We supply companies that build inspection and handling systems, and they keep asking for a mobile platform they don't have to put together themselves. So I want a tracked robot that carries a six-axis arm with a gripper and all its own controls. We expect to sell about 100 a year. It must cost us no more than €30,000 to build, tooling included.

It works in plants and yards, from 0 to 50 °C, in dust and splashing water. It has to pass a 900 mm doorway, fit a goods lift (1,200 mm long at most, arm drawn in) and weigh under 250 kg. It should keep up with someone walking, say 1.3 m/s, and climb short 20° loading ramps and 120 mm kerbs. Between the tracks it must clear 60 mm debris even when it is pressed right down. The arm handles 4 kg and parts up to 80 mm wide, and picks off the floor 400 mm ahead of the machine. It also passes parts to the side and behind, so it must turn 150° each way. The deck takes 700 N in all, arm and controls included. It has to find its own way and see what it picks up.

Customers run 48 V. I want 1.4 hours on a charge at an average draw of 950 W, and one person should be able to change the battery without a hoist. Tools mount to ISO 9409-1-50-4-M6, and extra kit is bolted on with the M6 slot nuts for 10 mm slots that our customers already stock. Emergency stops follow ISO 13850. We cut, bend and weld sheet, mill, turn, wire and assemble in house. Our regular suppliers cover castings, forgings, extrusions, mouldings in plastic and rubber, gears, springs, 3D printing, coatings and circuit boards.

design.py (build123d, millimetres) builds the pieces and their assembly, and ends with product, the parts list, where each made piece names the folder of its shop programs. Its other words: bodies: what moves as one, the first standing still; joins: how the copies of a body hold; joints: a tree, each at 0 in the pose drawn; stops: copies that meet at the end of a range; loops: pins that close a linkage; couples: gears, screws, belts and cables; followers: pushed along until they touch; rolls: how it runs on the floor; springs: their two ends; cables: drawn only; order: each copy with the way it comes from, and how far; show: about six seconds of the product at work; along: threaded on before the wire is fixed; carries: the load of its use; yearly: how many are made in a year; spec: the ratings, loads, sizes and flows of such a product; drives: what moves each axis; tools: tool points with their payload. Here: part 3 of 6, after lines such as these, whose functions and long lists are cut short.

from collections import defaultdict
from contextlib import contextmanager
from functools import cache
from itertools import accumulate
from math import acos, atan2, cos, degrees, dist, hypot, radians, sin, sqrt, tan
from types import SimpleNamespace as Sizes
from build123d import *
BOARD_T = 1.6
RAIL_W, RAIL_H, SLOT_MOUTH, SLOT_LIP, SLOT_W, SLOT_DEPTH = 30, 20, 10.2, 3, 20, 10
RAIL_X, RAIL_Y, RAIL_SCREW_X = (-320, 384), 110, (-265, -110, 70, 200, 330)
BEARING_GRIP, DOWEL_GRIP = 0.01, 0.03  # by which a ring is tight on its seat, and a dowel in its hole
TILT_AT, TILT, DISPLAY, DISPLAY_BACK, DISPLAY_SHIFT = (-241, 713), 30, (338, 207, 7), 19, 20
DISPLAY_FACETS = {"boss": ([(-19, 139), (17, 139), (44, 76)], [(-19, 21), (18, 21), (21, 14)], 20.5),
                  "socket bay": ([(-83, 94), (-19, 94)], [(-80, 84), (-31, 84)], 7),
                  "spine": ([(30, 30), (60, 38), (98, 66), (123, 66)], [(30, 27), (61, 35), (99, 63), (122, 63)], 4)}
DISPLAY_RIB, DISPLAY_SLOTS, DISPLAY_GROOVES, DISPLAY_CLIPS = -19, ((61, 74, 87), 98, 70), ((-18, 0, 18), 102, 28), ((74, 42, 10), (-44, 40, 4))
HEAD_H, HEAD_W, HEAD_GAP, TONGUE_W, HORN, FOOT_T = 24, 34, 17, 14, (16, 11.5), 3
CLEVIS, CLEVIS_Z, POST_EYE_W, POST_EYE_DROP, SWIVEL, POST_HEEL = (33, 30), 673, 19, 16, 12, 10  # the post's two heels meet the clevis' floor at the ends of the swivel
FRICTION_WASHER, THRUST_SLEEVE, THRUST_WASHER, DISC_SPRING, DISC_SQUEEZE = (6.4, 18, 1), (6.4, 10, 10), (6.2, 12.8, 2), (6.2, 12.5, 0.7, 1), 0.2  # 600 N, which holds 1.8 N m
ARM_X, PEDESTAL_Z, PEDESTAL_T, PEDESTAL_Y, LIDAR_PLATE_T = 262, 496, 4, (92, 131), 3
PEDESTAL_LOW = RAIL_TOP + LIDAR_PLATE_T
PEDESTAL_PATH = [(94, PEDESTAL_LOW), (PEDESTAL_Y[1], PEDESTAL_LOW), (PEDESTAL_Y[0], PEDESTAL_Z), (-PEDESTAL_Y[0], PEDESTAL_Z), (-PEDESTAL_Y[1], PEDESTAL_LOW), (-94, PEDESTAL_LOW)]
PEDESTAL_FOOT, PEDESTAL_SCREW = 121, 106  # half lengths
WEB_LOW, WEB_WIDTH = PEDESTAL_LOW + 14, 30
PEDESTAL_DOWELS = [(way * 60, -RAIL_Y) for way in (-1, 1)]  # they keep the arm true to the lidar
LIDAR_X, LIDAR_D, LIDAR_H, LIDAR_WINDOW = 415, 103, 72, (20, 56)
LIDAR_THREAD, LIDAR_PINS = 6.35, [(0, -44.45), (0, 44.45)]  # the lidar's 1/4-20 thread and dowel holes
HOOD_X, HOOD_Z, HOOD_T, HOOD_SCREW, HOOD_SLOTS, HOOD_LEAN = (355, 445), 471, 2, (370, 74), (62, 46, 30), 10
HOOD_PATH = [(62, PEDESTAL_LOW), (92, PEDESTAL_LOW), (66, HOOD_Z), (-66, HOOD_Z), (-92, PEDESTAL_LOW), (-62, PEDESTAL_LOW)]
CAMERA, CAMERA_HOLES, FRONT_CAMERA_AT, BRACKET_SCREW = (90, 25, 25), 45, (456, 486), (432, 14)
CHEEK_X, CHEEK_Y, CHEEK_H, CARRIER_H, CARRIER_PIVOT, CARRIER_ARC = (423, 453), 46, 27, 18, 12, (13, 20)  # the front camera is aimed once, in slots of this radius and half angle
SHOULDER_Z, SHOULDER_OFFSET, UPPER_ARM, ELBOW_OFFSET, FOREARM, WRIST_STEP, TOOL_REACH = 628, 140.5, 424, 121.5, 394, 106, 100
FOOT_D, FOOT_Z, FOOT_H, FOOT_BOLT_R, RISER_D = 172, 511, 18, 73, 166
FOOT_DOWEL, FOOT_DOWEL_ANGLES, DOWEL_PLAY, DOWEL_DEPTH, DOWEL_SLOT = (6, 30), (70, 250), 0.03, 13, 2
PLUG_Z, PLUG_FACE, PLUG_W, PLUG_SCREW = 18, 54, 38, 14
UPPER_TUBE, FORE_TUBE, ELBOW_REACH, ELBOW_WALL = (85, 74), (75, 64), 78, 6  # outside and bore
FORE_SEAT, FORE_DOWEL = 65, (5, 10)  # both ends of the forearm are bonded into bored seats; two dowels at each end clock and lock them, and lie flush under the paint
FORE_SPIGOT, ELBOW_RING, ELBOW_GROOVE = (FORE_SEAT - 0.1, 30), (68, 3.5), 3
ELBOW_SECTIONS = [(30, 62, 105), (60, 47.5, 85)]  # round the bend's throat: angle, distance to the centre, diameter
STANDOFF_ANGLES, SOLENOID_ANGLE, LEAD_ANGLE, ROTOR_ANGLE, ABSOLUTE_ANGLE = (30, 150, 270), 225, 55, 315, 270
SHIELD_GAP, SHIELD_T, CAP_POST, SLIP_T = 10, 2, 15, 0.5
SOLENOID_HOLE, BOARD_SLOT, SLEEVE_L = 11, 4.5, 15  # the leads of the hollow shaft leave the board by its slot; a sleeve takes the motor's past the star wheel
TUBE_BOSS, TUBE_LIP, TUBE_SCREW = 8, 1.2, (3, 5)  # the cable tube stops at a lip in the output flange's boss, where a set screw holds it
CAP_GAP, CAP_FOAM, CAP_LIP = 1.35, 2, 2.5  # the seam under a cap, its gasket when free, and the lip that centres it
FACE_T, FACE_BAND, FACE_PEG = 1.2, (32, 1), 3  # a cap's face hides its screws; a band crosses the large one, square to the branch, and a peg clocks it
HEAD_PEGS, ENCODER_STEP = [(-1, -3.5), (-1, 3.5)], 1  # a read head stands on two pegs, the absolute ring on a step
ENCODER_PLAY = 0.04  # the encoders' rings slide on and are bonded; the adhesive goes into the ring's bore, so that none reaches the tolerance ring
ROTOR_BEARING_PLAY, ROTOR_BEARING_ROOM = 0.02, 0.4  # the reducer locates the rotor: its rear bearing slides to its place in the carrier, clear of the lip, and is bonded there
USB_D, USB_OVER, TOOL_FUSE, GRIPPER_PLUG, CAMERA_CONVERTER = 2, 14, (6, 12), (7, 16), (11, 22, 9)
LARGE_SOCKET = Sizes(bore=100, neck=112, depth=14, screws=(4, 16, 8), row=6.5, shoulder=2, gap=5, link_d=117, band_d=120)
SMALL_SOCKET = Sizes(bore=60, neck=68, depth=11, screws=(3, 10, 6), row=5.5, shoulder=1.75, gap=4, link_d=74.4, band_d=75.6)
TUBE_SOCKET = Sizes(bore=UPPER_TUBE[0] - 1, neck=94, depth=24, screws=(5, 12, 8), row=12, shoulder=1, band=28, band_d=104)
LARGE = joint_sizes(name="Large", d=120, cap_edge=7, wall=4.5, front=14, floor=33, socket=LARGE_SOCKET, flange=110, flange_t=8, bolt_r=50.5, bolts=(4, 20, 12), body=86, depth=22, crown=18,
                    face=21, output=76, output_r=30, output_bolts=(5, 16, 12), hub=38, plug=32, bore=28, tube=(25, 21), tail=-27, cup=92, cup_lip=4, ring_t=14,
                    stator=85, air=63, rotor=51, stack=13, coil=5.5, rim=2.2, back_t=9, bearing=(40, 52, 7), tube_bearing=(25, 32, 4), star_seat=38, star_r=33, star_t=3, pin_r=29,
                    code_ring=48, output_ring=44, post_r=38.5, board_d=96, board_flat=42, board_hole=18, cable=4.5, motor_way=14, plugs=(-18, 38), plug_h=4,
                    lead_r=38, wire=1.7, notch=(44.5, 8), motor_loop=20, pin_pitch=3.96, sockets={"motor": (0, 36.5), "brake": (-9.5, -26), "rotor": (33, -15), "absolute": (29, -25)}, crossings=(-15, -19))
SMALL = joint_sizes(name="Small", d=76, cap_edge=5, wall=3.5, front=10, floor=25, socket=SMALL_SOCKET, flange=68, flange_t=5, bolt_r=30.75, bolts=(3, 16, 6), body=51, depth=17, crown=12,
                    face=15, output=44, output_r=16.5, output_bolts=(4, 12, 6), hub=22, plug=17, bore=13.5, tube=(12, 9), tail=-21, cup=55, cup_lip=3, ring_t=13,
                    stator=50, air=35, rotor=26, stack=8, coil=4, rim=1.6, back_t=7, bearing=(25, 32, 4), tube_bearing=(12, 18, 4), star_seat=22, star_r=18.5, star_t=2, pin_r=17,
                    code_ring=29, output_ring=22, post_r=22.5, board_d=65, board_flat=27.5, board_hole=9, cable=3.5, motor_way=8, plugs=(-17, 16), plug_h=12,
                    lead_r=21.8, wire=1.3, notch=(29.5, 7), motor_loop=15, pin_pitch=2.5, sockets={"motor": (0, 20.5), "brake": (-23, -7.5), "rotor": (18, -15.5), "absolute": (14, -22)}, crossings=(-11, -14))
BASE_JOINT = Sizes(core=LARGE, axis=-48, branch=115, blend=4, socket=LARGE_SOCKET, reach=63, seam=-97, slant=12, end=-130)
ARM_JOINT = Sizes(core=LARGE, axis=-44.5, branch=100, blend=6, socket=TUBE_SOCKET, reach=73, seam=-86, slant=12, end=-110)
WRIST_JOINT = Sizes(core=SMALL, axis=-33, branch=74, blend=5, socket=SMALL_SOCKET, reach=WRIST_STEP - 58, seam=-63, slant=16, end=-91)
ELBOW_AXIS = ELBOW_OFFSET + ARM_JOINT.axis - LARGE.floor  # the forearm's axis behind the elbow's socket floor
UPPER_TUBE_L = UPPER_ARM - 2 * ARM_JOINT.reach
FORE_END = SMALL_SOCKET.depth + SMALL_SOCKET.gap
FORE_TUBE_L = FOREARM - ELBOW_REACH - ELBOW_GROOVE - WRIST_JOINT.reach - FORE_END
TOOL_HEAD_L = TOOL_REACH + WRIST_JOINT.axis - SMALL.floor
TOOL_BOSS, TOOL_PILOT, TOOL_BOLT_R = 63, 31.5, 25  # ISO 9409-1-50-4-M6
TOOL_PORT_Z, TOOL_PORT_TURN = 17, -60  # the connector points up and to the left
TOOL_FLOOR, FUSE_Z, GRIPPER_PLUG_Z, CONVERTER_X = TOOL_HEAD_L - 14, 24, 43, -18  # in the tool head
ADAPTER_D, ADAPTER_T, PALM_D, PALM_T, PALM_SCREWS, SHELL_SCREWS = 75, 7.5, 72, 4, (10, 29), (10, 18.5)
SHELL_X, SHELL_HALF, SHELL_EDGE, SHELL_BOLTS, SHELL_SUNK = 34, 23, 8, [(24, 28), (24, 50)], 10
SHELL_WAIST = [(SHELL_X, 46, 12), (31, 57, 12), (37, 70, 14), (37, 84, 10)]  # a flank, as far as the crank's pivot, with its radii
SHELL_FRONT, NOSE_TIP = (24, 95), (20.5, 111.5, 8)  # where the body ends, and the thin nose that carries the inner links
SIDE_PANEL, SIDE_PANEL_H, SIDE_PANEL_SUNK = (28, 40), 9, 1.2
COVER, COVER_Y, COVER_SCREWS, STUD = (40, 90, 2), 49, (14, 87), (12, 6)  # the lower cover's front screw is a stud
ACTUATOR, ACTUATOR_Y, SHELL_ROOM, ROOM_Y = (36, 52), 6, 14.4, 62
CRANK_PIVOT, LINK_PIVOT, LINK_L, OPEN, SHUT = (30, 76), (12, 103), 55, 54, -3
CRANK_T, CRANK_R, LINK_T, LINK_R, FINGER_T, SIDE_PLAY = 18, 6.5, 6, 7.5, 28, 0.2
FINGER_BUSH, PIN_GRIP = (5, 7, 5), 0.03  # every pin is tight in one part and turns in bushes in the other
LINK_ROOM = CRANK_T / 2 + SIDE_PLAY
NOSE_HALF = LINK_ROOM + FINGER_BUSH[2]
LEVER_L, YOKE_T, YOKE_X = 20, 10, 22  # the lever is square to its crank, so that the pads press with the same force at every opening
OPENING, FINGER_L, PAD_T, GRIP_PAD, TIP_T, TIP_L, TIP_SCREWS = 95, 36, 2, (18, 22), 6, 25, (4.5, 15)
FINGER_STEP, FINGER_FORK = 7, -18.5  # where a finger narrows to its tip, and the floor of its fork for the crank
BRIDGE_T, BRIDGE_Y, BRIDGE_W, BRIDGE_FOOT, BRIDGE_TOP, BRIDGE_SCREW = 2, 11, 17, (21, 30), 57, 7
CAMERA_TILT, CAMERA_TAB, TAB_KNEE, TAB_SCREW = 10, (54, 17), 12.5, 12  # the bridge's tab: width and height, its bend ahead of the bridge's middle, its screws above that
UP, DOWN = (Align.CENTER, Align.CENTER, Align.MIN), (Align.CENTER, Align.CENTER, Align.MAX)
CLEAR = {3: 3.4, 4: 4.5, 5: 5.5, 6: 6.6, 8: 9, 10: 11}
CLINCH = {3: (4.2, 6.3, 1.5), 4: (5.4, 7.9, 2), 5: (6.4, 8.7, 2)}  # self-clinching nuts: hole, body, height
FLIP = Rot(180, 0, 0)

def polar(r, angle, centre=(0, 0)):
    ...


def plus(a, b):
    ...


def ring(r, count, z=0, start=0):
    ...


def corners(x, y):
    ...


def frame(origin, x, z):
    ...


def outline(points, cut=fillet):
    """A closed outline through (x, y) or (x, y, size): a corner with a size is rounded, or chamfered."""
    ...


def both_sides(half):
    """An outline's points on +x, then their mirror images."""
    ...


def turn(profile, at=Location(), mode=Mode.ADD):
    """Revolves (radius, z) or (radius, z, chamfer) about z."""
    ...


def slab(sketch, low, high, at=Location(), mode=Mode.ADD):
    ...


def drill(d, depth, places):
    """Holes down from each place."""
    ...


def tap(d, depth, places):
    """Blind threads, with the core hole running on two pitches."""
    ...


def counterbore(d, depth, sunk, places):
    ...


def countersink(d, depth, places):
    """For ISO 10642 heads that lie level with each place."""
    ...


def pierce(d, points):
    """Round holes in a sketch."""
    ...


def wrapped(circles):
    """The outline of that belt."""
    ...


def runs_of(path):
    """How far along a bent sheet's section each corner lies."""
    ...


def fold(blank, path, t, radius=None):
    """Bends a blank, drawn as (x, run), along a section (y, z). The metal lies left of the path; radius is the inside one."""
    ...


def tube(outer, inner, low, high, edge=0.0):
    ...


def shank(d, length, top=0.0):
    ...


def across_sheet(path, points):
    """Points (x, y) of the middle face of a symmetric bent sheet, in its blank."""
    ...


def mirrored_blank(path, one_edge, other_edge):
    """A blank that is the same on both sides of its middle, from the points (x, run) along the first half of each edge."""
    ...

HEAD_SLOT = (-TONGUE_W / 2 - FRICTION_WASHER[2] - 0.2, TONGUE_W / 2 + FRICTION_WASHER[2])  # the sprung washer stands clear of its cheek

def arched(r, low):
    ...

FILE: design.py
@cache
def make_display_post():
    """A tongue for the tilt above an eye for the swivel. The tongue's horns and the eye's heels are their stops."""
    eye, neck, r = frame((0, CLEVIS_Z - TILT_AT[1], 0), (0, 0, -1), (1, 0, 0)), TONGUE_W / 2, CLEVIS[1] / 2
    horn = lambda x, y: polar(hypot(x, y), degrees(atan2(y, x)) + TILT)
    heel = (POST_EYE_DROP - POST_HEEL * sin(radians(SWIVEL))) / cos(radians(SWIVEL))
    with BuildSketch() as round_eye:
        Circle(r)
        add(outline(both_sides([(POST_HEEL, -heel), (POST_HEEL + 3, -heel / 2)])))
    with BuildPart() as post:
        slab(outline([(-neck, -30), (neck, -30), (neck, -15, 6), (11, -7, 6), horn(HORN[0], 7.5), horn(*HORN), horn(-HORN[0], HORN[1]), horn(-HORN[0], 7.5), (-11, -7, 6), (-neck, -15, 6)]), -neck, neck)
        slab(round_eye.sketch, -POST_EYE_W / 2, POST_EYE_W / 2, eye)
        drill(6.3, TONGUE_W, [(0, 0, neck)])
        drill(6.3, POST_EYE_W, [eye * Pos(0, 0, POST_EYE_W / 2)])
    return post.part


@cache
def make_disc_spring():
    """Drawn free, and so a little into what it presses on."""
    bore, outside, t, high = DISC_SPRING
    with BuildPart() as disc:
        turn([(outside / 2, 0), (outside / 2, t), (bore / 2, high), (bore / 2, high - t)])
    return disc.part


HEAD_SCREW = Pos(0, HEAD_GAP) * Rot(90, 0, 0)  # inside the slot


@cache
def make_display_head():
    with BuildPart() as head:
        slab(Rot(0, 0, 180) * arched(HEAD_W / 2, -HEAD_H), -HEAD_W / 2, HEAD_W / 2)
        slab(outline(both_sides([(HEAD_W, HEAD_GAP), (HEAD_W, -HEAD_W)])), *HEAD_SLOT, mode=Mode.SUBTRACT)
        drill(6.1, HEAD_W, [(0, 0, HEAD_W / 2)])
        drill(THRUST_SLEEVE[1] + 0.2, HEAD_W / 2, [(0, 0, 0)])
        countersink(6, HEAD_H - HEAD_GAP, [HEAD_SCREW])
    return head.part


@cache
def make_display():
    """The head seats on z = 0, in a square socket; x runs up the screen."""
    width, high, t = DISPLAY
    whole = lambda half: outline([*half, *[(x, -y) for x, y in half[::-1]]])
    with BuildPart() as screen:
        with BuildSketch(Pos(DISPLAY_SHIFT, 0, DISPLAY_BACK)):
            RectangleRounded(high, width, 2)
        extrude(amount=t)
        for foot, top, proud in DISPLAY_FACETS.values():
            loft([Pos(0, 0, DISPLAY_BACK) * whole(foot), Pos(0, 0, DISPLAY_BACK - proud) * whole(top)], ruled=True)
        with Locations((DISPLAY_RIB, 0, DISPLAY_BACK)):
            Box(3, width - 4, 2, align=DOWN)
        for x, length, thick in DISPLAY_CLIPS:
            with Locations(*[(x, way * (width / 2 - 1), DISPLAY_BACK + t / 2 + 1) for way in (-1, 1)]):
                Box(length, 6, thick)
        xs, y, length = DISPLAY_SLOTS
        with Locations(*[(x, way * y, DISPLAY_BACK) for x in xs for way in (-1, 1)]):
            Box(2, length, 1, align=UP, mode=Mode.SUBTRACT)
        ys, x, length = DISPLAY_GROOVES
        with Locations(*[(x, y, DISPLAY_BACK - DISPLAY_FACETS["spine"][2]) for y in ys]):
            Box(length, 2, 0.6, align=UP, mode=Mode.SUBTRACT)
        with Locations((DISPLAY_SHIFT, 0, DISPLAY_BACK + t)):  # glass
            Box(high - 40, width - 50, 0.8, align=DOWN, mode=Mode.SUBTRACT)
        Box(HEAD_W + 0.3, HEAD_W + 0.3, 3, align=DOWN, mode=Mode.SUBTRACT)
        drill(6, 12, [FLIP])
    return screen.part


# ---------------------------------------------------------------- pedestal, lidar and cameras
@cache
def make_pedestal():
    _, foot, top, *_ = runs_of(PEDESTAL_PATH)
    edge = [(PEDESTAL_FOOT, 0, 4), (PEDESTAL_FOOT, foot + 19, 5), (92, foot + 29, 6), (81, top - 35, 6), (96, top - 23, 5), (89, top - 7)]
    total = runs_of(PEDESTAL_PATH)[-1]
    with BuildSketch() as blank:
        add(mirrored_blank(PEDESTAL_PATH, edge, [(-p[0], *p[1:]) for p in edge]))
        for low, high in ((foot + 33, top - 39), (total - foot - 33, total - top + 39)):
            add(outline(both_sides([(47, low, 5), (43, high, 5)])), mode=Mode.SUBTRACT)
        pierce(CLEAR[6] + 0.4, [(x, run) for x in (-PEDESTAL_SCREW, PEDESTAL_SCREW) for run in (RAIL_Y - PEDESTAL_PATH[0][0], total - RAIL_Y + PEDESTAL_PATH[0][0])])
        pierce(4.1, [(x, total + y + PEDESTAL_PATH[0][0]) for x, y in PEDESTAL_DOWELS])
        pierce(CLEAR[8], across_sheet(PEDESTAL_PATH, [polar(FOOT_BOLT_R, a) for a in range(45, 360, 90)]))
        pierce(FOOT_DOWEL[0] + 0.1, across_sheet(PEDESTAL_PATH, [polar(FOOT_BOLT_R, a) for a in FOOT_DOWEL_ANGLES]))
    with BuildPart() as pedestal:
        fold(blank.sketch, PEDESTAL_PATH, PEDESTAL_T)
    return pedestal.part


@cache
def make_pedestal_web():
    """An arch across the pedestal, under the arm."""
    slope, top = (PEDESTAL_Y[1] - PEDESTAL_Y[0]) / (PEDESTAL_Z - PEDESTAL_LOW), PEDESTAL_Z - PEDESTAL_T
    leg = lambda z, inset=0: (PEDESTAL_Y[1] - (z - PEDESTAL_LOW) * slope - PEDESTAL_T * hypot(1, slope) - inset, z)
    with BuildPart() as web:
        with BuildSketch():
            add(outline(both_sides([(*leg(top - WEB_WIDTH, WEB_WIDTH), 12), leg(WEB_LOW, WEB_WIDTH / 2), leg(WEB_LOW), leg(top - 9), (leg(top)[0] - 9, top)])))
        extrude(amount=PEDESTAL_T / 2, both=True)
    return web.part


@cache
def make_arm_riser():
    with BuildPart() as riser:
        with BuildSketch():
            Circle(RISER_D / 2)
            pierce(110, [(0, 0)])
            pierce(11, [polar(FOOT_BOLT_R, a) for a in range(45, 360, 90)])
            pierce(FOOT_DOWEL[0] - DOWEL_GRIP, [polar(FOOT_BOLT_R, a) for a in FOOT_DOWEL_ANGLES])
        extrude(amount=FOOT_Z - PEDESTAL_Z)
    return riser.part


@cache
def make_lidar_plate():
    rear, front, side = ARM_X - PEDESTAL_FOOT, ARM_X + PEDESTAL_FOOT, RAIL_Y + RAIL_W / 2
    half = [(rear, side, 4), (front + 2, side, 6), (LIDAR_X + 40, 36, 30)]
    with BuildPart() as plate:
        with BuildSketch():
            add(outline([*half, *[(x, -y, r) for x, y, r in half[::-1]]]))
            with Locations((ARM_X - 10, 0)):
                RectangleRounded(160, 150, 15, mode=Mode.SUBTRACT)
            pierce(CLEAR[6] + 0.4, [plus((ARM_X, 0), p) for p in corners(PEDESTAL_SCREW, RAIL_Y)])
            pierce(7, [(LIDAR_X, 0)])
            pierce(4 - DOWEL_GRIP, [plus((LIDAR_X, 0), LIDAR_PINS[0])])  # one dowel and the screw set its heading
            pierce(4 - DOWEL_GRIP, [plus((ARM_X, 0), p) for p in PEDESTAL_DOWELS])
            pierce(CLEAR[4], [(HOOD_SCREW[0], way * HOOD_SCREW[1]) for way in (-1, 1)])
        extrude(amount=LIDAR_PLATE_T)
    return plate.part


HOOD_TOE = HOOD_SCREW[1] - HOOD_PATH[0][0]
HOOD_NUTS = {4: [(HOOD_SCREW[0], run) for run in (HOOD_TOE, runs_of(HOOD_PATH)[-1] - HOOD_TOE)], 3: across_sheet(HOOD_PATH, [(BRACKET_SCREW[0], way * BRACKET_SCREW[1]) for way in (-1, 1)])}


@cache
def make_lidar_hood():
    _, foot, top, *_, total = runs_of(HOOD_PATH)
    front = [(HOOD_X[0] + 28, 0, 3), (HOOD_X[0] + 28, foot + 8), (HOOD_X[0] + 38, top - 20, 8), (HOOD_X[1], top - 12, 3), (HOOD_X[1], top + 6)]
    with BuildSketch() as blank:
        add(mirrored_blank(HOOD_PATH, [(HOOD_X[0], 0, 3)], front))
        for k, length in enumerate(HOOD_SLOTS):
            x, run = polar(length / 2, 90 - HOOD_LEAN, (HOOD_X[0] + 6 + 7.5 * k, foot + 14))
            with Locations(Pos(x, run) * Rot(0, 0, -HOOD_LEAN), Pos(x, total - run) * Rot(0, 0, HOOD_LEAN)):
                SlotOverall(length, 2.5, rotation=90, mode=Mode.SUBTRACT)
        for d, points in HOOD_NUTS.items():
            pierce(CLINCH[d][0], points)
    with BuildPart() as hood:
        fold(blank.sketch, HOOD_PATH, HOOD_T)
    return hood.part


@cache
def make_lidar_base():
    with BuildPart() as base:
        turn([(0, 0), (LIDAR_D / 2, 0, 1), (LIDAR_D / 2, LIDAR_WINDOW[0]), (0, LIDAR_WINDOW[0])])
        drill(LIDAR_THREAD, 7.1, [FLIP])
        drill(4.06, 5.6, [Pos(*p) * FLIP for p in LIDAR_PINS])
    return base.part


@cache
def make_lidar_window():
    with BuildPart() as window:
        turn([(0, LIDAR_WINDOW[0]), (LIDAR_D / 2 - 0.5, LIDAR_WINDOW[0]), (LIDAR_D / 2 - 0.5, LIDAR_WINDOW[1]), (0, LIDAR_WINDOW[1])])
    return window.part


@cache
def make_lidar_top():
    with BuildPart() as top:
        turn([(0, LIDAR_WINDOW[1]), (LIDAR_D / 2, LIDAR_WINDOW[1]), (LIDAR_D / 2, LIDAR_H, 2), (0, LIDAR_H)])
    return top.part


CAMERA_SCREWS = [(way * CAMERA_HOLES / 2, 0) for way in (-1, 1)]


@cache
def make_depth_camera(size=CAMERA):
    """Its back lies on z = 0, and it looks along z."""
    with BuildPart() as camera:
        with BuildSketch():
            SlotOverall(*size[:2])
        extrude(amount=size[2])
        fillet(camera.faces().sort_by(Axis.Z)[0].edges(), 3)
        with BuildSketch(Plane.XY.offset(size[2])):
            SlotOverall(size[0] - 4, size[1] - 4)
        extrude(amount=-0.6, mode=Mode.SUBTRACT)
        drill(9, 2, [(x, 0, size[2]) for x in (-32, -17, 4, 32)])
        drill(3, 5, [Pos(*p) * FLIP for p in CAMERA_SCREWS])
    return camera.part


def channel(half, floor, high):
    return [(-half, floor + high), (-half, floor), (half, floor), (half, floor + high)]


FRONT_BRACKET_PATH, CARRIER_PATH = channel(CHEEK_Y, HOOD_Z, CHEEK_H), channel(CHEEK_Y - BRIDGE_T, 0, CARRIER_PIVOT + CARRIER_ARC[0] + 6)
CARRIER_SCREWS = (CARRIER_PIVOT, CARRIER_PIVOT + CARRIER_ARC[0])  # behind the camera
CARRIER_NUTS = [(0, runs_of(CARRIER_PATH)[k] + way * behind) for k, way in ((1, -1), (2, 1)) for behind in CARRIER_SCREWS]


@cache
def make_front_camera_bracket():
    """Two cheeks, each with a pivot and a curved slot."""
    x, run = FRONT_CAMERA_AT[0] - CARRIER_PIVOT, HOOD_Z + CHEEK_H - FRONT_CAMERA_AT[1]
    with BuildSketch() as blank:
        add(mirrored_blank(FRONT_BRACKET_PATH, [(CHEEK_X[0], 0, 12)], [(CHEEK_X[1], 0, 3)]))
        pivots = [(x, run), (x, runs_of(FRONT_BRACKET_PATH)[-1] - run)]
        pierce(CLEAR[3], pivots + across_sheet(FRONT_BRACKET_PATH, [(BRACKET_SCREW[0], way * BRACKET_SCREW[1]) for way in (-1, 1)]))
        with Locations(*pivots):
            SlotArc(Edge.make_circle(CARRIER_ARC[0], start_angle=180 - CARRIER_ARC[1], end_angle=180 + CARRIER_ARC[1]), CLEAR[3], mode=Mode.SUBTRACT)
    with BuildPart() as bracket:
        fold(blank.sketch, FRONT_BRACKET_PATH, BRIDGE_T)
    return bracket.part


@cache
def make_front_camera_carrier():
    with BuildSketch() as blank:
        add(mirrored_blank(CARRIER_PATH, [(-CARRIER_H / 2, 0, 4)], [(CARRIER_H / 2, 0, 4)]))
        pierce(CLEAR[3], across_sheet(CARRIER_PATH, [(0, y) for y, _ in CAMERA_SCREWS]))
        pierce(CLINCH[3][0], CARRIER_NUTS)
    with BuildPart() as carrier:
        fold(blank.sketch, CARRIER_PATH, BRIDGE_T)
    return carrier.part


# ---------------------------------------------------------------- arm: sockets. A socket's floor is z = 0, and it opens toward -z
def radial_places(socket, d):
    """Places on a diameter d, with z outward, for a socket's screws."""
    count = socket.screws[2]
    return [Rot(0, 0, 360 * (k + 0.5) / count) * Pos(d / 2, 0, -socket.row) * Rot(0, 90, 0) for k in range(count)]


def screw_seats(socket):
    return radial_places(socket, socket.neck - 0.8)


def cut_socket(socket, at=Location()):
    """Turns the neck and the bore on a link's end, and drills it."""
    bore, neck, mouth = socket.bore / 2, socket.neck / 2, -socket.depth
    turn([(0, 0), (bore, 0), (bore, mouth), (neck, mouth), (neck, socket.shoulder), (neck + 8, socket.shoulder), (neck + 8, mouth - 5), (0, mouth - 5)], at, Mode.SUBTRACT)
    turn([(0, mouth), (bore + 0.5, mouth), (bore, mouth + 0.5), (0, mouth + 0.5)], at, Mode.SUBTRACT)
    countersink(socket.screws[0], neck - bore + 0.5, [at * p for p in screw_seats(socket)])


def branch_socket(housing):
    return frame((housing.reach, 0, housing.axis), (0, 0, 1), (-1, 0, 0))


def seam_of(housing):
    """The slanted plane between a housing and its cap; z points into the housing."""
    return Pos(0, 0, housing.seam) * Rot(0, housing.slant, 0)


def recess_floor(housing):
    """Where the bore for the cap's lip ends."""
    return round(housing.seam + housing.core.recess / 2 * tan(radians(housing.slant)) + CAP_LIP + 1)


def housing_body(housing, stock=0):
    """The outside of a T-shaped housing: the barrel along z, the branch along x."""
    j = housing.core
    with BuildPart() as body:
        turn([(0, housing.seam - 30), (j.d / 2, housing.seam - 30), (j.d / 2, j.front + stock), (0, j.front + stock)], Rot(0, 0, 180))
        turn([(0, housing.reach), (housing.branch / 2, housing.reach), (housing.branch / 2, -housing.socket.depth - stock), (0, -housing.socket.depth - stock)], branch_socket(housing))
        fillet(body.edges().filter_by(GeomType.BSPLINE), housing.blend)
        split(bisect_by=Plane(seam_of(housing)).offset(-stock), keep=Keep.TOP)
    return body.part


def housing_room(housing, stock=0, beyond=10):
    """Its cored inside, with the ring that the joint's core is screwed to."""
    j, way = housing.core, housing.socket.bore / 2 - 5
    inside, shelf, throat = j.d / 2 - j.wall, -j.cup_lip - j.ring_t, j.cup / 2 - stock
    lip_stock = [(inside - stock / 2, recess_floor(housing) - 3), (inside, recess_floor(housing) - 0.5)] if stock else []
    with BuildPart() as room:
        turn([(0, housing.seam - 20 - beyond), (inside - stock / 2, housing.seam - 20 - beyond), *lip_stock, (inside, shelf - 3), (inside - 3, shelf), (throat, shelf), (throat, j.front + beyond), (0, j.front + beyond)])
        with BuildPart() as branch:
            turn([(0, housing.reach - j.cup / 4), (way, housing.reach - j.cup / 4), (way, -housing.socket.depth - beyond), (0, -housing.socket.depth - beyond)], branch_socket(housing))
            turn([(0, shelf), (j.d / 2 - 1, shelf), (j.d / 2 - 1, j.front), (0, j.front)], mode=Mode.SUBTRACT)
    return room.part


def joint_housing(housing):
    j = housing.core
    with BuildPart() as casting:
        add(housing_body(housing))
        add(housing_room(housing), mode=Mode.SUBTRACT)
        drill(j.flange + 0.4, j.front + j.cup_lip, [(0, 0, j.front)])
        drill(j.recess, 60, [(0, 0, recess_floor(housing))])
        cut_socket(housing.socket, branch_socket(housing))
        tap(j.bolts[0], 9.5, ring(j.bolt_r, j.bolts[2], -j.cup_lip, 180 / j.bolts[2]))
    return casting.part


@cache
def make_base_joint_housing():
    return joint_housing(BASE_JOINT)


@cache
def make_arm_joint_housing():
    return joint_housing(ARM_JOINT)


@cache
def make_wrist_housing():
    return joint_housing(WRIST_JOINT)


def post_places(j, z):
    return [Pos(*polar(j.post_r, a), z) for a in STANDOFF_ANGLES]


CAP_SEAT = 2.5  # plastic under a cap screw's head


def along_seam(housing, inner, outer, low, high):
    """A ring of two radii, between two planes that lie parallel to the seam."""
    with BuildPart() as hoop:
        tube(2 * outer, 2 * inner, housing.seam - 25, housing.seam + 25)
        split(bisect_by=Plane(seam_of(housing)).offset(low), keep=Keep.TOP)
        split(bisect_by=Plane(seam_of(housing)).offset(high), keep=Keep.BOTTOM)
    return hoop.part


def joint_cap(housing):
    j, wall = housing.core, 2.5
    r, edge, lip, boss = j.d / 2, j.cap_edge, j.recess / 2 - 0.2, j.cap_post - housing.end
    with BuildPart() as cap:
        revolve(Plane.XZ * outline([(0, housing.end), (r, housing.end, edge), (r, housing.seam + 20), (r - wall, housing.seam + 20), (r - wall, housing.end + wall, edge - wall), (0, housing.end + wall)]), Axis.Z)
        split(bisect_by=Plane(seam_of(housing)).offset(-CAP_GAP), keep=Keep.BOTTOM)
        add(along_seam(housing, lip - 1.4, r - 1, -CAP_GAP - 2.5, -CAP_GAP))  # root of the lip
        add(along_seam(housing, lip - 1.4, lip, -CAP_GAP - 1, CAP_LIP))
        with Locations(*post_places(j, housing.end + 1)):
            Cylinder(4.5, boss - 1, align=UP)
        counterbore(3, boss, boss - CAP_SEAT, [at * FLIP for at in post_places(j, housing.end)])
        drill(j.d - 2 * edge - 0.4, FACE_T, [Pos(0, 0, housing.end) * FLIP])
        if j is LARGE:
            drill(FACE_PEG + 0.4, wall, [Pos(-j.post_r / 2, 0, housing.end) * FLIP])
    return cap.part


def cap_face(j):
    """It lies flush in its cap, with z = 0 on the floor of the recess."""
    with BuildPart() as face:
        Cylinder(j.d / 2 - j.cap_edge - 0.5, FACE_T, align=UP)
    return face.part


@cache
def make_large_cap_face():
    r, half, top = LARGE.d / 2 - LARGE.cap_edge - 0.5, FACE_BAND[0] / 2, FACE_T + FACE_BAND[1]
    with BuildPart() as face:
        slab(outline(both_sides([(half, FACE_T), (half - 0.5, top)])), -r, r, Plane.XZ.location)
        turn([(0, FACE_T), (r, FACE_T), (r - 1, top + 0.1), (0, top + 0.1)], mode=Mode.INTERSECT)
        add(cap_face(LARGE))
        with Locations((-LARGE.post_r / 2, 0)):
            Cylinder(FACE_PEG / 2, FACE_T, align=DOWN)
    return face.part


@cache
def make_small_cap_face():
    return cap_face(SMALL)


def cap_gasket(housing):
    """It lies on the slanted seam, and the cap squeezes it by a third."""
    r, stretch = housing.core.d / 2 - 0.3, 1 / cos(radians(housing.slant))
    with BuildPart() as gasket:
        with BuildSketch():
            for size, mode in ((r, Mode.ADD), (r - 2.4, Mode.SUBTRACT)):
                with BuildLine():
                    for start in range(0, 360, 30):
                        ThreePointArc(*[(size * stretch * cos(radians(a)), size * sin(radians(a))) for a in (start, start + 15, start + 30)])
                make_face(mode=mode)
        extrude(amount=CAP_FOAM)
    return gasket.part


@cache
def make_large_cap_gasket():
    return cap_gasket(ARM_JOINT)


@cache
def make_small_cap_gasket():
    return cap_gasket(WRIST_JOINT)


@cache
def make_base_joint_cap():
    return joint_cap(BASE_JOINT)


@cache
def make_arm_joint_cap():
    return joint_cap(ARM_JOINT)


@cache
def make_wrist_cap():
    return joint_cap(WRIST_JOINT)


ELBOW_END = frame((ELBOW_REACH, 0, ELBOW_AXIS), (0, 0, 1), (1, 0, 0))
ELBOW_SPIGOT_L = ELBOW_GROOVE + FORE_SPIGOT[1]


def fore_dowels(z, d=FORE_TUBE[0]):
    """Two places on a diameter d, with z outward."""
    return [Rot(0, 0, a) * Pos(d / 2, 0, z) * Rot(0, 90, 0) for a in (0, 180)]


FORE_DOWEL_Z = (FORE_SPIGOT[1] / 2, FORE_TUBE_L - FORE_SPIGOT[1] / 2)


def elbow_body(wall=0, beyond=0):
    """The bend that turns the elbow's output into the forearm; with a wall, its cored inside."""
    throat = Pos(ELBOW_REACH, 0, LARGE_SOCKET.shoulder)
    large, small = (LARGE_SOCKET.bore - 10, FORE_SEAT - 2 * wall - 3) if wall else (LARGE.d - 2, FORE_TUBE[0])
    with BuildPart() as body:
        for angle, centre, d in [(0, throat.position.X, large), *[(a, c, d - 2 * wall) for a, c, d in ELBOW_SECTIONS], (90, ELBOW_AXIS - throat.position.Z, small)]:
            with BuildSketch(throat * Rot(0, angle, 0) * Pos(-centre, 0)):
                Circle(d / 2)
        loft()
        with Locations((0, 0, LARGE_SOCKET.shoulder)):
            Cylinder(large / 2, LARGE_SOCKET.shoulder + LARGE_SOCKET.depth + beyond, align=DOWN)
        with Locations(ELBOW_END):
            Cylinder(small / 2, ELBOW_SPIGOT_L + beyond, align=UP)
    return body.part


@cache
def make_elbow():
    groove, spigot, far = ELBOW_RING[0] / 2, FORE_SPIGOT[0] / 2, FORE_TUBE[0] / 2 + 5
    with BuildPart() as elbow:
        add(elbow_body())
        add(elbow_body(ELBOW_WALL, 5), mode=Mode.SUBTRACT)
        cut_socket(LARGE_SOCKET)
        turn([(groove, 0), (far, 0), (far, ELBOW_SPIGOT_L), (spigot - 1, ELBOW_SPIGOT_L), (spigot, ELBOW_SPIGOT_L - 1), (spigot, ELBOW_GROOVE), (groove, ELBOW_GROOVE)], ELBOW_END, Mode.SUBTRACT)
        drill(FORE_DOWEL[0] + DOWEL_PLAY, 15, [ELBOW_END * at for at in fore_dowels(ELBOW_GROOVE + FORE_DOWEL_Z[0])])
    return elbow.part


BASE_H = SHOULDER_Z + BASE_JOINT.axis - LARGE.floor - FOOT_Z  # from the socket's floor to the foot
PLUG_AT = frame((-PLUG_FACE, 0, BASE_H - PLUG_Z), (0, 1, 0), (-1, 0, 0))


@cache
def make_arm_base():
    s, top = LARGE_SOCKET, BASE_H - FOOT_H
    with BuildPart() as base:
        turn([(44, 0), (s.bore / 2, 0), (s.bore / 2, -s.depth, 0.5), (s.neck / 2, -s.depth), (s.neck / 2, s.shoulder), (59, s.shoulder), (59, top), (FOOT_D / 2, top, 1.5), (FOOT_D / 2, BASE_H, 0.5), (44, BASE_H, 0.5)])
        countersink(s.screws[0], 7, screw_seats(s))
        counterbore(8, FOOT_H, 9, [at * FLIP for at in ring(FOOT_BOLT_R, 4, top, 45)])
        hole, slot = (Rot(0, 0, -a) * Pos(FOOT_BOLT_R, 0, BASE_H) for a in FOOT_DOWEL_ANGLES)  # one dowel sets the base, the other only clocks it
        drill(FOOT_DOWEL[0] + DOWEL_PLAY, DOWEL_DEPTH, [hole])
        with BuildSketch(slot):
            SlotCenterToCenter(DOWEL_SLOT, FOOT_DOWEL[0] + DOWEL_PLAY)
        extrude(amount=-DOWEL_DEPTH, mode=Mode.SUBTRACT)
        with BuildSketch(Plane.XY.offset(s.shoulder + 1)):  # seat of the connector
            with Locations((-PLUG_FACE - 25, 0)):
                RectangleRounded(50, PLUG_W + 16, 7.5)
        extrude(amount=BASE_H, mode=Mode.SUBTRACT)
        drill(16, 12, [PLUG_AT])
        drill(4, 13, [PLUG_AT * Pos(x, 0) for x in (-PLUG_SCREW, PLUG_SCREW)])
    return base.part


@cache
def make_base_connector():
    with BuildPart() as plug:
        Box(PLUG_W, 28, 26, align=UP)
        chamfer(plug.edges().filter_by(Axis.Z), 2)
        turn([(0, 26), (9, 26), (9, 40, 1), (0, 40)])
        with BuildSketch(Plane.XY.offset(31)):  # gland nut
            RegularPolygon(10, 6, major_radius=False, rotation=30)
        extrude(amount=7)
        counterbore(4, 26, 22, [(x, 0, 26) for x in (-PLUG_SCREW, PLUG_SCREW)])
    return plug.part


@cache
def make_upper_arm_tube():
    s, end = TUBE_SOCKET, UPPER_TUBE_L
    with BuildPart() as link:
        turn([(UPPER_TUBE[1] / 2, 0), (s.bore / 2 - 0.025, 0, 0.5), (s.bore / 2 - 0.025, s.depth + 1), (UPPER_TUBE[0] / 2, s.depth + 1), (UPPER_TUBE[0] / 2, end - s.depth - 1),
              (s.bore / 2 - 0.025, end - s.depth - 1), (s.bore / 2 - 0.025, end, 0.5), (UPPER_TUBE[1] / 2, end)])
        drill(s.screws[0], 8, [at * p for at in (Rot(0, 180, 0), Pos(0, 0, end)) for p in radial_places(s, s.bore)])
    return link.part


@cache
def make_forearm_tube():
    outside, bore, seat, deep, end = FORE_TUBE[0] / 2, FORE_TUBE[1] / 2, FORE_SEAT / 2, FORE_SPIGOT[1] + 1, FORE_TUBE_L
    with BuildPart() as link:
        turn([(seat, 0, 0.5), (outside, 0), (outside, end), (seat, end, 0.5), (seat, end - deep), (bore, end - deep), (bore, deep), (seat, deep)])
        drill(FORE_DOWEL[0] - DOWEL_GRIP, 8, [at for z in FORE_DOWEL_Z for at in fore_dowels(z)])
    return link.part


@cache
def make_forearm_end():
    """Bonded and dowelled into the tube; its spigot enters a socket."""
    s, seat, far = SMALL_SOCKET, FORE_SPIGOT[0] / 2, -FORE_END - FORE_SPIGOT[1]
    with BuildPart() as end:
        turn([(21, 0, 0.5), (s.bore / 2 - 0.025, 0, 0.5), (s.bore / 2 - 0.025, 1 - FORE_END), (seat + 1, 1 - FORE_END), (seat + 1, -FORE_END), (seat, -FORE_END), (seat, far, 1),
              (26, far), (26, -FORE_END - 6), (21, -FORE_END - 1)])
        drill(s.screws[0], 10, radial_places(s, s.bore))
        drill(FORE_DOWEL[0] + DOWEL_PLAY, 15, fore_dowels(far + FORE_DOWEL_Z[0]))
    return end.part


TOOL_PORT = Rot(0, 0, TOOL_PORT_TURN) * frame((0, 36.5, TOOL_PORT_Z), (1, 0, 0), (0, 1, 0))


@cache
def make_tool_head():
    s, end = SMALL_SOCKET, TOOL_HEAD_L
    with BuildPart() as head:
        turn([(s.bore / 2 - 2, 0), (s.bore / 2, 0), (s.bore / 2, -s.depth, 0.5), (s.neck / 2, -s.depth), (s.neck / 2, s.shoulder), (37.5, s.shoulder), (37.5, end - 6, 2), (TOOL_BOSS / 2 - 0.01, end - 6),
              (TOOL_BOSS / 2 - 0.01, end, 0.5), (TOOL_PILOT / 2, end, 0.5), (TOOL_PILOT / 2, end - 6), (8, end - 6), (8, TOOL_FLOOR), (s.bore / 2 - 2, TOOL_FLOOR)])
        countersink(s.screws[0], 5, screw_seats(s))
        tap(6, 10, ring(TOOL_BOLT_R, 4, end, 45))
        drill(6, 8, [(0, TOOL_BOLT_R, end)])
        drill(8, 10, [TOOL_PORT])
        drill(12, 2, [TOOL_PORT * Pos(0, 0, 2)])
    return head.part


@cache
def make_tool_connector():
    with BuildPart() as plug:
        turn([(0, -7), (4, -7), (4, 0), (5.5, 0), (5.5, 7, 1), (0, 7)])
    return plug.part


@cache
def make_camera_converter():
    with BuildPart() as block:
        Box(*CAMERA_CONVERTER, align=UP)
    return block.part


def joint_band(s):
    """Stretched 2 % over the neck, it covers the screws and overhangs the seal."""
    r, out = 0.98 * s.neck / 2, s.band_d / 2
    with BuildPart() as cover:
        turn([(r, s.shoulder), (s.link_d / 2, s.shoulder), (out, -s.depth - 1.5), (out - 1.2, -s.depth - 1.5), (r, -s.depth)])
    return cover.part


def joint_seal(s):
    """Stretched 1 % over the output flange, against the socket's mouth; its lip runs on the next housing's face, and is drawn 0.3 into it."""
    r, heel, out, mouth, face = 0.99 * s.bore / 2, s.neck / 2 - 2, s.band_d / 2 - 0.2, -s.depth, -s.depth - s.gap
    with BuildPart() as seal:
        turn([(r, mouth), (heel, mouth), (out, face + 0.6), (out - 0.7, face - 0.3), (heel - 0.4, mouth - 1.8), (heel - 0.6, face + 1), (r, face + 1)])
    return seal.part


@cache
def make_large_band():
    return joint_band(LARGE_SOCKET)


@cache
def make_small_band():
    return joint_band(SMALL_SOCKET)


@cache
def make_large_seal():
    return joint_seal(LARGE_SOCKET)


@cache
def make_small_seal():
    return joint_seal(SMALL_SOCKET)


@cache
def make_tube_band():
    """Stretched 2 % over neck and tube, it covers the screws and the seam."""
    s = TUBE_SOCKET
    r, tube_r, out = 0.98 * s.neck / 2, 0.98 * UPPER_TUBE[0] / 2, s.band_d / 2
    with BuildPart() as cover:
        turn([(r, s.shoulder), (out - 2, s.shoulder), (out, -3), (out - 0.5, -19), (UPPER_TUBE[0] / 2 + 3, -s.band), (tube_r, -s.band), (tube_r, -s.depth - 1), (r, -s.depth)])
    return cover.part


@cache
def make_coupler(d, length):
    with BuildPart() as plug:
        turn([(0, -length / 2), (d / 2, -length / 2, 0.5), (d / 2, length / 2, 0.5), (0, length / 2)])
    return plug.part


# ---------------------------------------------------------------- arm: the core of a joint, in two sizes
def flange_holes(j, z):
    return ring(j.bolt_r, j.bolts[2], z, 180 / j.bolts[2])


def output_holes(j, z):
    return ring(j.output_r, j.output_bolts[2], z)

def make_reducer_housing(j):
    with BuildPart() as case:
        turn([(j.hub / 2 + 0.45, -j.depth), (j.body / 2, -j.depth, 0.8), (j.body / 2, 0), (j.flange / 2, 0), (j.flange / 2, j.flange_t), (j.body / 2, j.flange_t), (j.body / 2, j.crown, 0.8),
              (j.output / 2 + 0.45, j.crown), (j.output / 2 + 0.45, 2), (j.hub / 2 + 0.45, 2)])
        drill(CLEAR[j.bolts[0]], j.flange_t, flange_holes(j, j.flange_t))
    return case.part


def make_reducer_output(j):
    with BuildPart() as disc:
        tube(j.output, j.hub + 0.9, 2.3, j.face, 0.5)
        drill(j.output_bolts[0], 2.2 * j.output_bolts[0], output_holes(j, j.face))
    return disc.part


def make_wave_generator(j):
    with BuildPart() as hub:
        turn([(j.plug / 2, j.tail, 0.3), (j.hub / 2, j.tail), (j.hub / 2, j.face - 3), (j.bore / 2, j.face - 3), (j.bore / 2, j.tail + 13), (j.plug / 2, j.tail + 13)])
    return hub.part


def make_motor_carrier(j):
    stator, seat, cup, bore = j.stator / 2 + 0.025, j.wall_top - j.bearing[2] - ROTOR_BEARING_ROOM, j.cup / 2 - 0.05, (j.bearing[1] + ROTOR_BEARING_PLAY) / 2
    with BuildPart() as carrier:
        turn([(j.body / 2 + 0.01, 0, 0.3), (j.flange / 2, 0), (j.flange / 2, -j.cup_lip), (cup, -j.cup_lip), (cup, j.back, 1), (j.bearing[1] / 2 - 1.2, j.back), (j.bearing[1] / 2 - 1.2, seat), (bore, seat),
              (bore, j.wall_top, 0.3), (j.stator / 2 - j.rim + 0.8, j.wall_top), (j.stator / 2 - j.rim + 0.8, j.stack_low), (stator, j.stack_low), (stator, -j.depth - 1), (j.body / 2 + 0.01, -j.depth - 0.5)])
        drill(CLEAR[j.bolts[0]], j.cup_lip, flange_holes(j, 0))
        drill(3, j.back_t, [at * FLIP for at in post_places(j, j.back)])
        drill(j.cable + 1.1, j.back_t, [Pos(*polar(j.lead_r, LEAD_ANGLE), j.back) * FLIP])
    return carrier.part


def make_lead_sleeve(j):
    with BuildPart() as sleeve:
        tube(j.cable + 1, j.cable, -SLEEVE_L, 0)
    return sleeve.part


def make_stator(j):
    outer, inner = j.stator / 2 - j.rim, j.air / 2 + 1.3
    with BuildPart() as stator:
        tube(j.stator, j.air, j.stack_low, j.stack_top)
        tube(2 * outer, 2 * inner, j.stack_low - j.coil, j.stack_top + j.coil, 1.2)
        with Locations((0, 0, j.stack_low - j.coil), (0, 0, j.stack_top + j.coil)):
            with PolarLocations((outer + inner) / 2, 12):  # between the coils
                Box(outer - inner + 2, 1, j.coil, mode=Mode.SUBTRACT)
    return stator.part


def make_rotor(j):
    with BuildPart() as rotor:
        tube(j.air - 1.2, j.rotor, j.stack_low - 2, j.stack_top + 2)
    return rotor.part


def make_rotor_shaft(j):
    plug, seat, inner, journal = j.plug / 2 + 0.015, j.rotor / 2 - 0.02, (j.tube_bearing[1] - BEARING_GRIP) / 2, (j.bearing[0] + BEARING_GRIP) / 2
    collar = j.bearing[0] / 2 + 1.8  # bears on the inner ring only
    relief = [(seat, j.stack_low - 3, 0.5), (collar, j.stack_low - 3), (collar, j.wall_top)] if collar < seat else [(seat, j.wall_top)]
    with BuildPart() as shaft:
        turn([(j.bore / 2, j.tail + 12), (plug, j.tail + 12, 0.5), (plug, j.tail), (seat + 1.5, j.tail), (seat + 1.5, j.stack_top + 2), (seat, j.stack_top + 2), *relief, (journal, j.wall_top),
              (journal, j.star_top, 0.3), (j.slip_seat / 2, j.star_top), (j.slip_seat / 2, j.shaft_end, 0.3), (inner, j.shaft_end, 0.3),
              (inner, j.shaft_end + j.tube_bearing[2]), (j.bore / 2, j.shaft_end + j.tube_bearing[2])])
    return shaft.part


def make_tolerance_ring(j):
    """A waved steel band that grips shaft and star wheel. It holds the arm, and slips when the pin drops in at speed; its waves are left out"""
    with BuildPart() as band:
        tube(j.star_seat + 0.04, j.slip_seat - 0.04, 0, j.star_t)
    return band.part


def make_star_wheel(j):
    root = j.pin_r - 2.5
    with BuildPart() as star:
        with BuildSketch():
            Circle(root)
            with PolarLocations((root - 2 + j.star_r - 0.2) / 2, 6, start_angle=30):
                Rectangle(j.star_r - 0.2 - root + 2, j.star_r / 5)
            pierce(j.star_seat, [(0, 0)])
        extrude(amount=j.star_t)
    return star.part


def make_rotor_encoder_ring(j):
    with BuildPart() as code:
        tube(j.code_ring, j.slip_seat + ENCODER_PLAY, j.shaft_end + 0.5, j.star_top - j.star_t)
    return code.part


def make_output_encoder_ring(j):
    with BuildPart() as code:
        tube(j.output_ring, j.tube[0] - ENCODER_STEP + ENCODER_PLAY, j.tube_end + 0.5, j.shield_low - 2.5)
    return code.part


@cache
def make_read_head():
    with BuildPart() as head:
        Box(7, 10, 2, align=UP)
        with Locations(*HEAD_PEGS):
            Cylinder(1, 1.5, align=DOWN)
    return head.part


def read_heads(j):
    """The places of the rotor's read head and the absolute one on the shield disc."""
    return Rot(0, 0, ROTOR_ANGLE) * Pos(j.star_seat / 2 + 4.5, 0, SHIELD_T), Rot(0, 0, ABSOLUTE_ANGLE) * Pos(j.output_ring / 2, 0) * FLIP


def encoder_leads(j):
    """The radii at which the leads leave the rotor's read head and the absolute one."""
    return j.star_seat / 2 + 6.5, j.output_ring / 2 + 2.2


def make_shield_disc(j):
    with BuildPart() as disc:
        with BuildSketch():
            Circle(j.cup / 2 - 0.5)
            pierce(j.tube[0] + 2, [(0, 0)])
            pierce(CLEAR[3], [polar(j.post_r, a) for a in STANDOFF_ANGLES])
            pierce(5, [polar(j.pin_r, SOLENOID_ANGLE)])
            pierce(2.8, [polar(encoder_leads(j)[0], ROTOR_ANGLE)])
            pierce(2.1, [tuple((head * Pos(*p)).position)[:2] for head in read_heads(j) for p in HEAD_PEGS])
            with Locations(Rot(0, 0, LEAD_ANGLE) * Pos(j.post_r + 8, 0)):
                SlotCenterToCenter(20, j.motor_way, mode=Mode.SUBTRACT)
        extrude(amount=SHIELD_T)
    return disc.part


# The solenoid screws into the shield disc on z = 0. It is drawn powered: without power its spring pushes the pin into the star wheel.
BRAKE_STROKE, SOLENOID_L = 2.5, 13


@cache
def make_brake_solenoid():
    with BuildPart() as case:
        turn([(0, -SOLENOID_L), (5, -SOLENOID_L), (5, 0), (2.5, 0), (2.5, SHIELD_T), (1.55, SHIELD_T), (1.55, -4), (2.6, -4), (2.6, -8 - BRAKE_STROKE), (0, -8 - BRAKE_STROKE)])
    return case.part


def make_brake_pin(j):
    tip = j.star_top - j.star_t - 0.5 - j.shield_low
    with BuildPart() as pin:
        turn([(0, -8 - BRAKE_STROKE), (2.5, -8 - BRAKE_STROKE), (2.5, -4 - BRAKE_STROKE), (1.5, -4 - BRAKE_STROKE), (1.5, tip, 0.3), (0, tip)])
    return pin.part


def tube_screw(j):
    return Pos(j.tube[0] / 2 + TUBE_SCREW[1], 0, j.floor + TUBE_BOSS / 2) * Rot(0, 90, 0)


def make_output_flange(j):
    s, seat, lip, boss, top = j.socket, j.tube[0] / 2, j.tube[1] / 2 + 0.5, j.tube[0] / 2 + TUBE_SCREW[1], j.floor + TUBE_BOSS
    with BuildPart() as flange:
        turn([(seat, j.face, 0.5), (j.output / 2 + 0.02, j.face), (j.output / 2 + 0.02, j.face - 2, 0.3), (j.body / 2 + 1, j.face - 2), (j.body / 2 + 1, j.front + 0.5),
              (s.bore / 2 - 0.025, j.front + 0.5), (s.bore / 2 - 0.025, j.floor, 0.5), (boss, j.floor), (boss, top, 0.5), (lip, top, 0.5), (lip, j.tube_top), (seat, j.tube_top)])
        counterbore(j.output_bolts[0], j.floor - j.face, j.output_bolts[0] + 0.5, output_holes(j, j.floor))
        tap(s.screws[0], s.screws[1] - (s.neck - s.bore) / 2 + 1.6, [Pos(0, 0, j.floor) * p for p in radial_places(s, s.bore)])
        drill(TUBE_SCREW[0], TUBE_SCREW[1] + 1, [tube_screw(j)])
    return flange.part


def make_cable_tube(j):
    """It slides in its bearing and in the output flange, and is drawn out to the rear with the absolute encoder's ring on it."""
    r, step, seat = j.tube[0] / 2 - 0.015, (j.tube[0] - ENCODER_STEP) / 2, j.shield_low - 2.5
    with BuildPart() as liner:
        turn([(j.tube[1] / 2, j.tube_end, 0.3), (step, j.tube_end, 0.3), (step, seat), (r, seat), (r, j.tube_top, 0.5), (j.tube[1] / 2, j.tube_top, 0.5)])
    return liner.part


PEG_D, PEG_BEHIND = 3, 12.18  # the peg of a Micro-Fit 3.0 header, behind its plug's lead


def make_drive_board(j):
    with BuildPart() as board:
        with BuildSketch():
            Circle(j.board_d / 2)
            with Locations((j.board_flat + 20, 0)):  # the cable to the next joint and the encoders' leads pass here
                Rectangle(40, j.board_d, mode=Mode.SUBTRACT)
            pierce(j.board_hole, [(0, 0)])
            pierce(SOLENOID_HOLE, [polar(j.pin_r, -SOLENOID_ANGLE)])
            for angle, start, width in ((SOLENOID_ANGLE, 0, BOARD_SLOT), (LEAD_ANGLE, *j.notch)):
                with Locations(Rot(0, 0, -angle) * Pos(start + j.board_d / 2, 0)):
                    SlotCenterToCenter(j.board_d, width, mode=Mode.SUBTRACT)
            pierce(3.2, [polar(j.post_r, -a) for a in STANDOFF_ANGLES])
            if j is LARGE:
                pierce(PEG_D, [(x - PEG_BEHIND, 0) for x in j.plugs])
        extrude(amount=BOARD_T)
    return board.part


# ---------------------------------------------------------------- gripper: x across the fingers, y along them
@cache
def make_gripper_adapter():
    with BuildPart() as adapter:
        turn([(8, -4), (TOOL_PILOT / 2 - 0.02, -4, 0.5), (TOOL_PILOT / 2 - 0.02, 0), (ADAPTER_D / 2, 0, 0.5), (ADAPTER_D / 2, ADAPTER_T, 1.5), (8, ADAPTER_T)])
        countersink(6, ADAPTER_T, ring(TOOL_BOLT_R, 4, ADAPTER_T, 45))
        drill(6 - DOWEL_GRIP, ADAPTER_T, [(0, TOOL_BOLT_R, ADAPTER_T)])
        drill(4, ADAPTER_T, [(*p, ADAPTER_T) for p in corners(*PALM_SCREWS)])
    return adapter.part


@cache
def make_gripper_palm():
    with BuildPart() as palm:
        tube(PALM_D, 10, 0, PALM_T, 0.5)
        drill(CLEAR[4], PALM_T, [(*p, PALM_T) for p in corners(*PALM_SCREWS)])
        countersink(4, PALM_T, [Pos(*p) * FLIP for p in corners(*SHELL_SCREWS)])
    return palm.part


def paired(x, y):
    return [(-x, y), (x, y)]


def shell_flanks():
    """The body's outline, run on past both ends so that the chamfer runs out there."""
    return outline(both_sides([(SHELL_X, -2 * SHELL_EDGE), *SHELL_WAIST, tuple(2 * a - b for a, b in zip(SHELL_FRONT, SHELL_WAIST[-1]))]))


@cache
def make_gripper_shell():
    """One of two like halves: screws enter on one side and are tapped into the other."""
    side, end = ACTUATOR[0] / 2 + 0.1, ACTUATOR_Y + ACTUATOR[1] + 0.1
    with BuildPart() as shell:
        slab(shell_flanks(), NOSE_HALF, SHELL_HALF)
        chamfer(shell.faces().sort_by(Axis.Z)[-1].edges(), SHELL_EDGE)
        slab(outline(both_sides([(50, 0), (50, SHELL_FRONT[1])])), 0, SHELL_HALF + 1, mode=Mode.INTERSECT)
        slab(outline(both_sides([(SHELL_X, 0), *SHELL_WAIST, (*SHELL_FRONT, 8), NOSE_TIP])), 0, NOSE_HALF)
        slab(outline(both_sides([(side, ACTUATOR_Y, 3.5), (side, end, 3.5)])), 0, SHELL_ROOM, mode=Mode.SUBTRACT)
        slab(outline(both_sides([(3.5, -1), (3.5, end - 1), (6, end - 1), (6, ROOM_Y), (50, ROOM_Y), (50, 130)])), 0, LINK_ROOM, mode=Mode.SUBTRACT)
        with BuildSketch():
            with Locations(*paired(SHELL_X + 4 - SIDE_PANEL_SUNK, sum(SIDE_PANEL) / 2)):
                SlotCenterToCenter(SIDE_PANEL[1] - SIDE_PANEL[0], 8, rotation=90)
        extrude(amount=SIDE_PANEL_H, mode=Mode.SUBTRACT)
        drill(FINGER_BUSH[0], 6, [Pos(*p, LINK_ROOM) * FLIP for p in paired(*CRANK_PIVOT)])
        drill(FINGER_BUSH[1], NOSE_HALF, [(*p, NOSE_HALF) for p in paired(*LINK_PIVOT)])
        counterbore(4, SHELL_HALF, SHELL_SUNK, [(*p, SHELL_HALF) for p in SHELL_BOLTS])
        tap(4, 13, [Pos(-x, y) * FLIP for x, y in SHELL_BOLTS])
        drill(4, SHELL_HALF, [(0, y, SHELL_HALF) for y in COVER_SCREWS])
        tap(4, 9, [Pos(x, 0, SHELL_SCREWS[1]) * Rot(90, 0, 0) for x in (-SHELL_SCREWS[0], SHELL_SCREWS[0])])
        tap(3, 7, [Pos(way * SHELL_X, BRIDGE_Y, BRIDGE_SCREW) * Rot(0, 90 * way, 0) for way in (-1, 1)])
    return shell.part


@cache
def make_gripper_cover():
    with BuildPart() as cover:
        with BuildSketch():
            with Locations((0, COVER_Y)):
                RectangleRounded(*COVER[:2], 3)
            pierce(CLEAR[4], [(0, y) for y in COVER_SCREWS])
        extrude(amount=COVER[2])
    return cover.part


@cache
def make_cover_stud():
    with BuildPart() as stud:
        shank(4, 8)
        turn([(0, 0), (STUD[0] / 2, 0), (STUD[0] / 2, STUD[1], 1.5), (0, STUD[1])])
    return stud.part


@cache
def make_finger_bush():
    bore, outside, length = FINGER_BUSH
    with BuildPart() as bush:
        tube(outside + 0.02, bore + 0.05, -length, 0, 0.3)
    return bush.part


LEVER = polar(LEVER_L, 180 - OPEN)
REACH = polar(LINK_L, 90 - OPEN)
YOKE_Y = CRANK_PIVOT[1] + LEVER[1]
GRIP_STROKE = LEVER[1] - polar(LEVER_L, 180 - SHUT)[1]
ALONG_FINGERS = Rot(-90, 0, 0)


@cache
def make_gripper_actuator_case():
    with BuildPart() as case:
        slab(outline(both_sides([(ACTUATOR[0] / 2, ACTUATOR_Y, 4), (ACTUATOR[0] / 2, ACTUATOR_Y + ACTUATOR[1], 4)])), -SHELL_ROOM, SHELL_ROOM)
        drill(8.1, 40, [ALONG_FINGERS * Pos(0, 0, ACTUATOR_Y + ACTUATOR[1])])
    return case.part


@cache
def make_gripper_actuator_rod():
    with BuildPart() as rod:
        turn([(0, 40), (4, 40), (4, YOKE_Y - 12), (2.5, YOKE_Y - 12), (2.5, YOKE_Y - 4), (0, YOKE_Y - 4)], ALONG_FINGERS)
    return rod.part


@cache
def make_gripper_yoke():
    with BuildPart() as yoke:
        with BuildSketch():
            add(outline(both_sides([(7, -12, 1), (YOKE_X, -7, 2), (YOKE_X, 7, 2)])))
            with Locations(*paired(YOKE_X, 0)):
                SlotCenterToCenter(25, 5.1, mode=Mode.SUBTRACT)
        extrude(amount=YOKE_T / 2, both=True)
        tap(5, 10, [Pos(0, -12) * Rot(90, 0, 0)])
    return yoke.part


@cache
def make_finger_crank():
    """Its arm lies along x; its lever, along y, is forked over the yoke."""
    with BuildPart() as crank:
        with BuildSketch():
            add(outline([(-CRANK_R, -CRANK_R, CRANK_R), (LINK_L, -CRANK_R), (LINK_L, CRANK_R), (5, CRANK_R, 5.5), (5, LEVER_L), (-5, LEVER_L), (-CRANK_R, CRANK_R)]))
            for end, r in (((LINK_L, 0), CRANK_R), ((0, LEVER_L), 5)):
                with Locations(end):
                    Circle(r)
            pierce(FINGER_BUSH[1], [(0, 0), (LINK_L, 0)])
            pierce(FINGER_BUSH[0] - PIN_GRIP, [(0, LEVER_L)])
        extrude(amount=CRANK_T / 2, both=True)
        with Locations((0, CRANK_R + LEVER_L)):
            Box(2 * LEVER_L, 2 * LEVER_L, YOKE_T + 2 * SIDE_PLAY, mode=Mode.SUBTRACT)
    return crank.part


@cache
def make_finger_link():
    with BuildPart() as link:
        with BuildSketch():
            add(wrapped([((0, 0), LINK_R), (REACH, LINK_R - 1)]))
            pierce(FINGER_BUSH[0] - PIN_GRIP, [(0, 0), REACH])
        extrude(amount=LINK_T / 2, both=True)
    return link.part


KNUCKLE = (CRANK_PIVOT[0] - LINK_PIVOT[0], CRANK_PIVOT[1] - LINK_PIVOT[1])
FINGER_FACE = OPENING / 2 + PAD_T - LINK_PIVOT[0] - REACH[0]


@cache
def make_finger():
    """The origin is the inner link's pin."""
    with BuildPart() as finger:
        with BuildSketch():
            seat, top = FINGER_FACE + TIP_T, TIP_SCREWS[1] + 5
            add(outline([(FINGER_FACE, -4, 5), plus(KNUCKLE, (-1, -11)) + (6,), plus(KNUCKLE, (8, -2)) + (5,), (seat + 7, 7, 10), (seat + 7, top, 2), (seat, top), (seat, 6, 5.5), (FINGER_FACE, 3.5, 3)]))
            pierce(FINGER_BUSH[1], [(0, 0)])
            pierce(FINGER_BUSH[0] - PIN_GRIP, [KNUCKLE])
        extrude(amount=FINGER_T / 2, both=True)
        slab(outline(both_sides([(30, FINGER_FORK), (30, -FINGER_L - 5)])), -LINK_ROOM, LINK_ROOM, mode=Mode.SUBTRACT)
        for low, high in ((-FINGER_T / 2, -GRIP_PAD[0] / 2), (GRIP_PAD[0] / 2, FINGER_T / 2)):
            slab(outline(both_sides([(30, FINGER_STEP), (30, FINGER_L)])), low, high, mode=Mode.SUBTRACT)
        drill(CLEAR[3], 7, [Pos(seat + 7, TIP_SCREWS[1], way * TIP_SCREWS[0]) * Rot(0, 90, 0) for way in (-1, 1)])
    return finger.part


@cache
def make_fingertip():
    """y runs along the finger from the inner link's pin."""
    with BuildPart() as tip:
        with BuildSketch():
            add(outline(both_sides([(GRIP_PAD[0] / 2, FINGER_L - TIP_L, 1), (GRIP_PAD[0] / 2, FINGER_L, 2)])))
            pierce(3, [(way * TIP_SCREWS[0], TIP_SCREWS[1]) for way in (-1, 1)])
        extrude(amount=TIP_T)
    return tip.part


@cache
def make_finger_pad():
    with BuildPart() as pad:
        with BuildSketch():
            RectangleRounded(*GRIP_PAD, 2)
        extrude(amount=PAD_T)
    return pad.part


BRIDGE_PATH = [(-SHELL_X, -BRIDGE_SCREW - 8), (-SHELL_X, BRIDGE_TOP - BRIDGE_T), (SHELL_X, BRIDGE_TOP - BRIDGE_T), (SHELL_X, -BRIDGE_SCREW - 8)]
TAB_PATH = [(0, BRIDGE_TOP - BRIDGE_T), (TAB_KNEE, BRIDGE_TOP - BRIDGE_T), polar(CAMERA_TAB[1], 90 - CAMERA_TILT, (TAB_KNEE, BRIDGE_TOP - BRIDGE_T))]
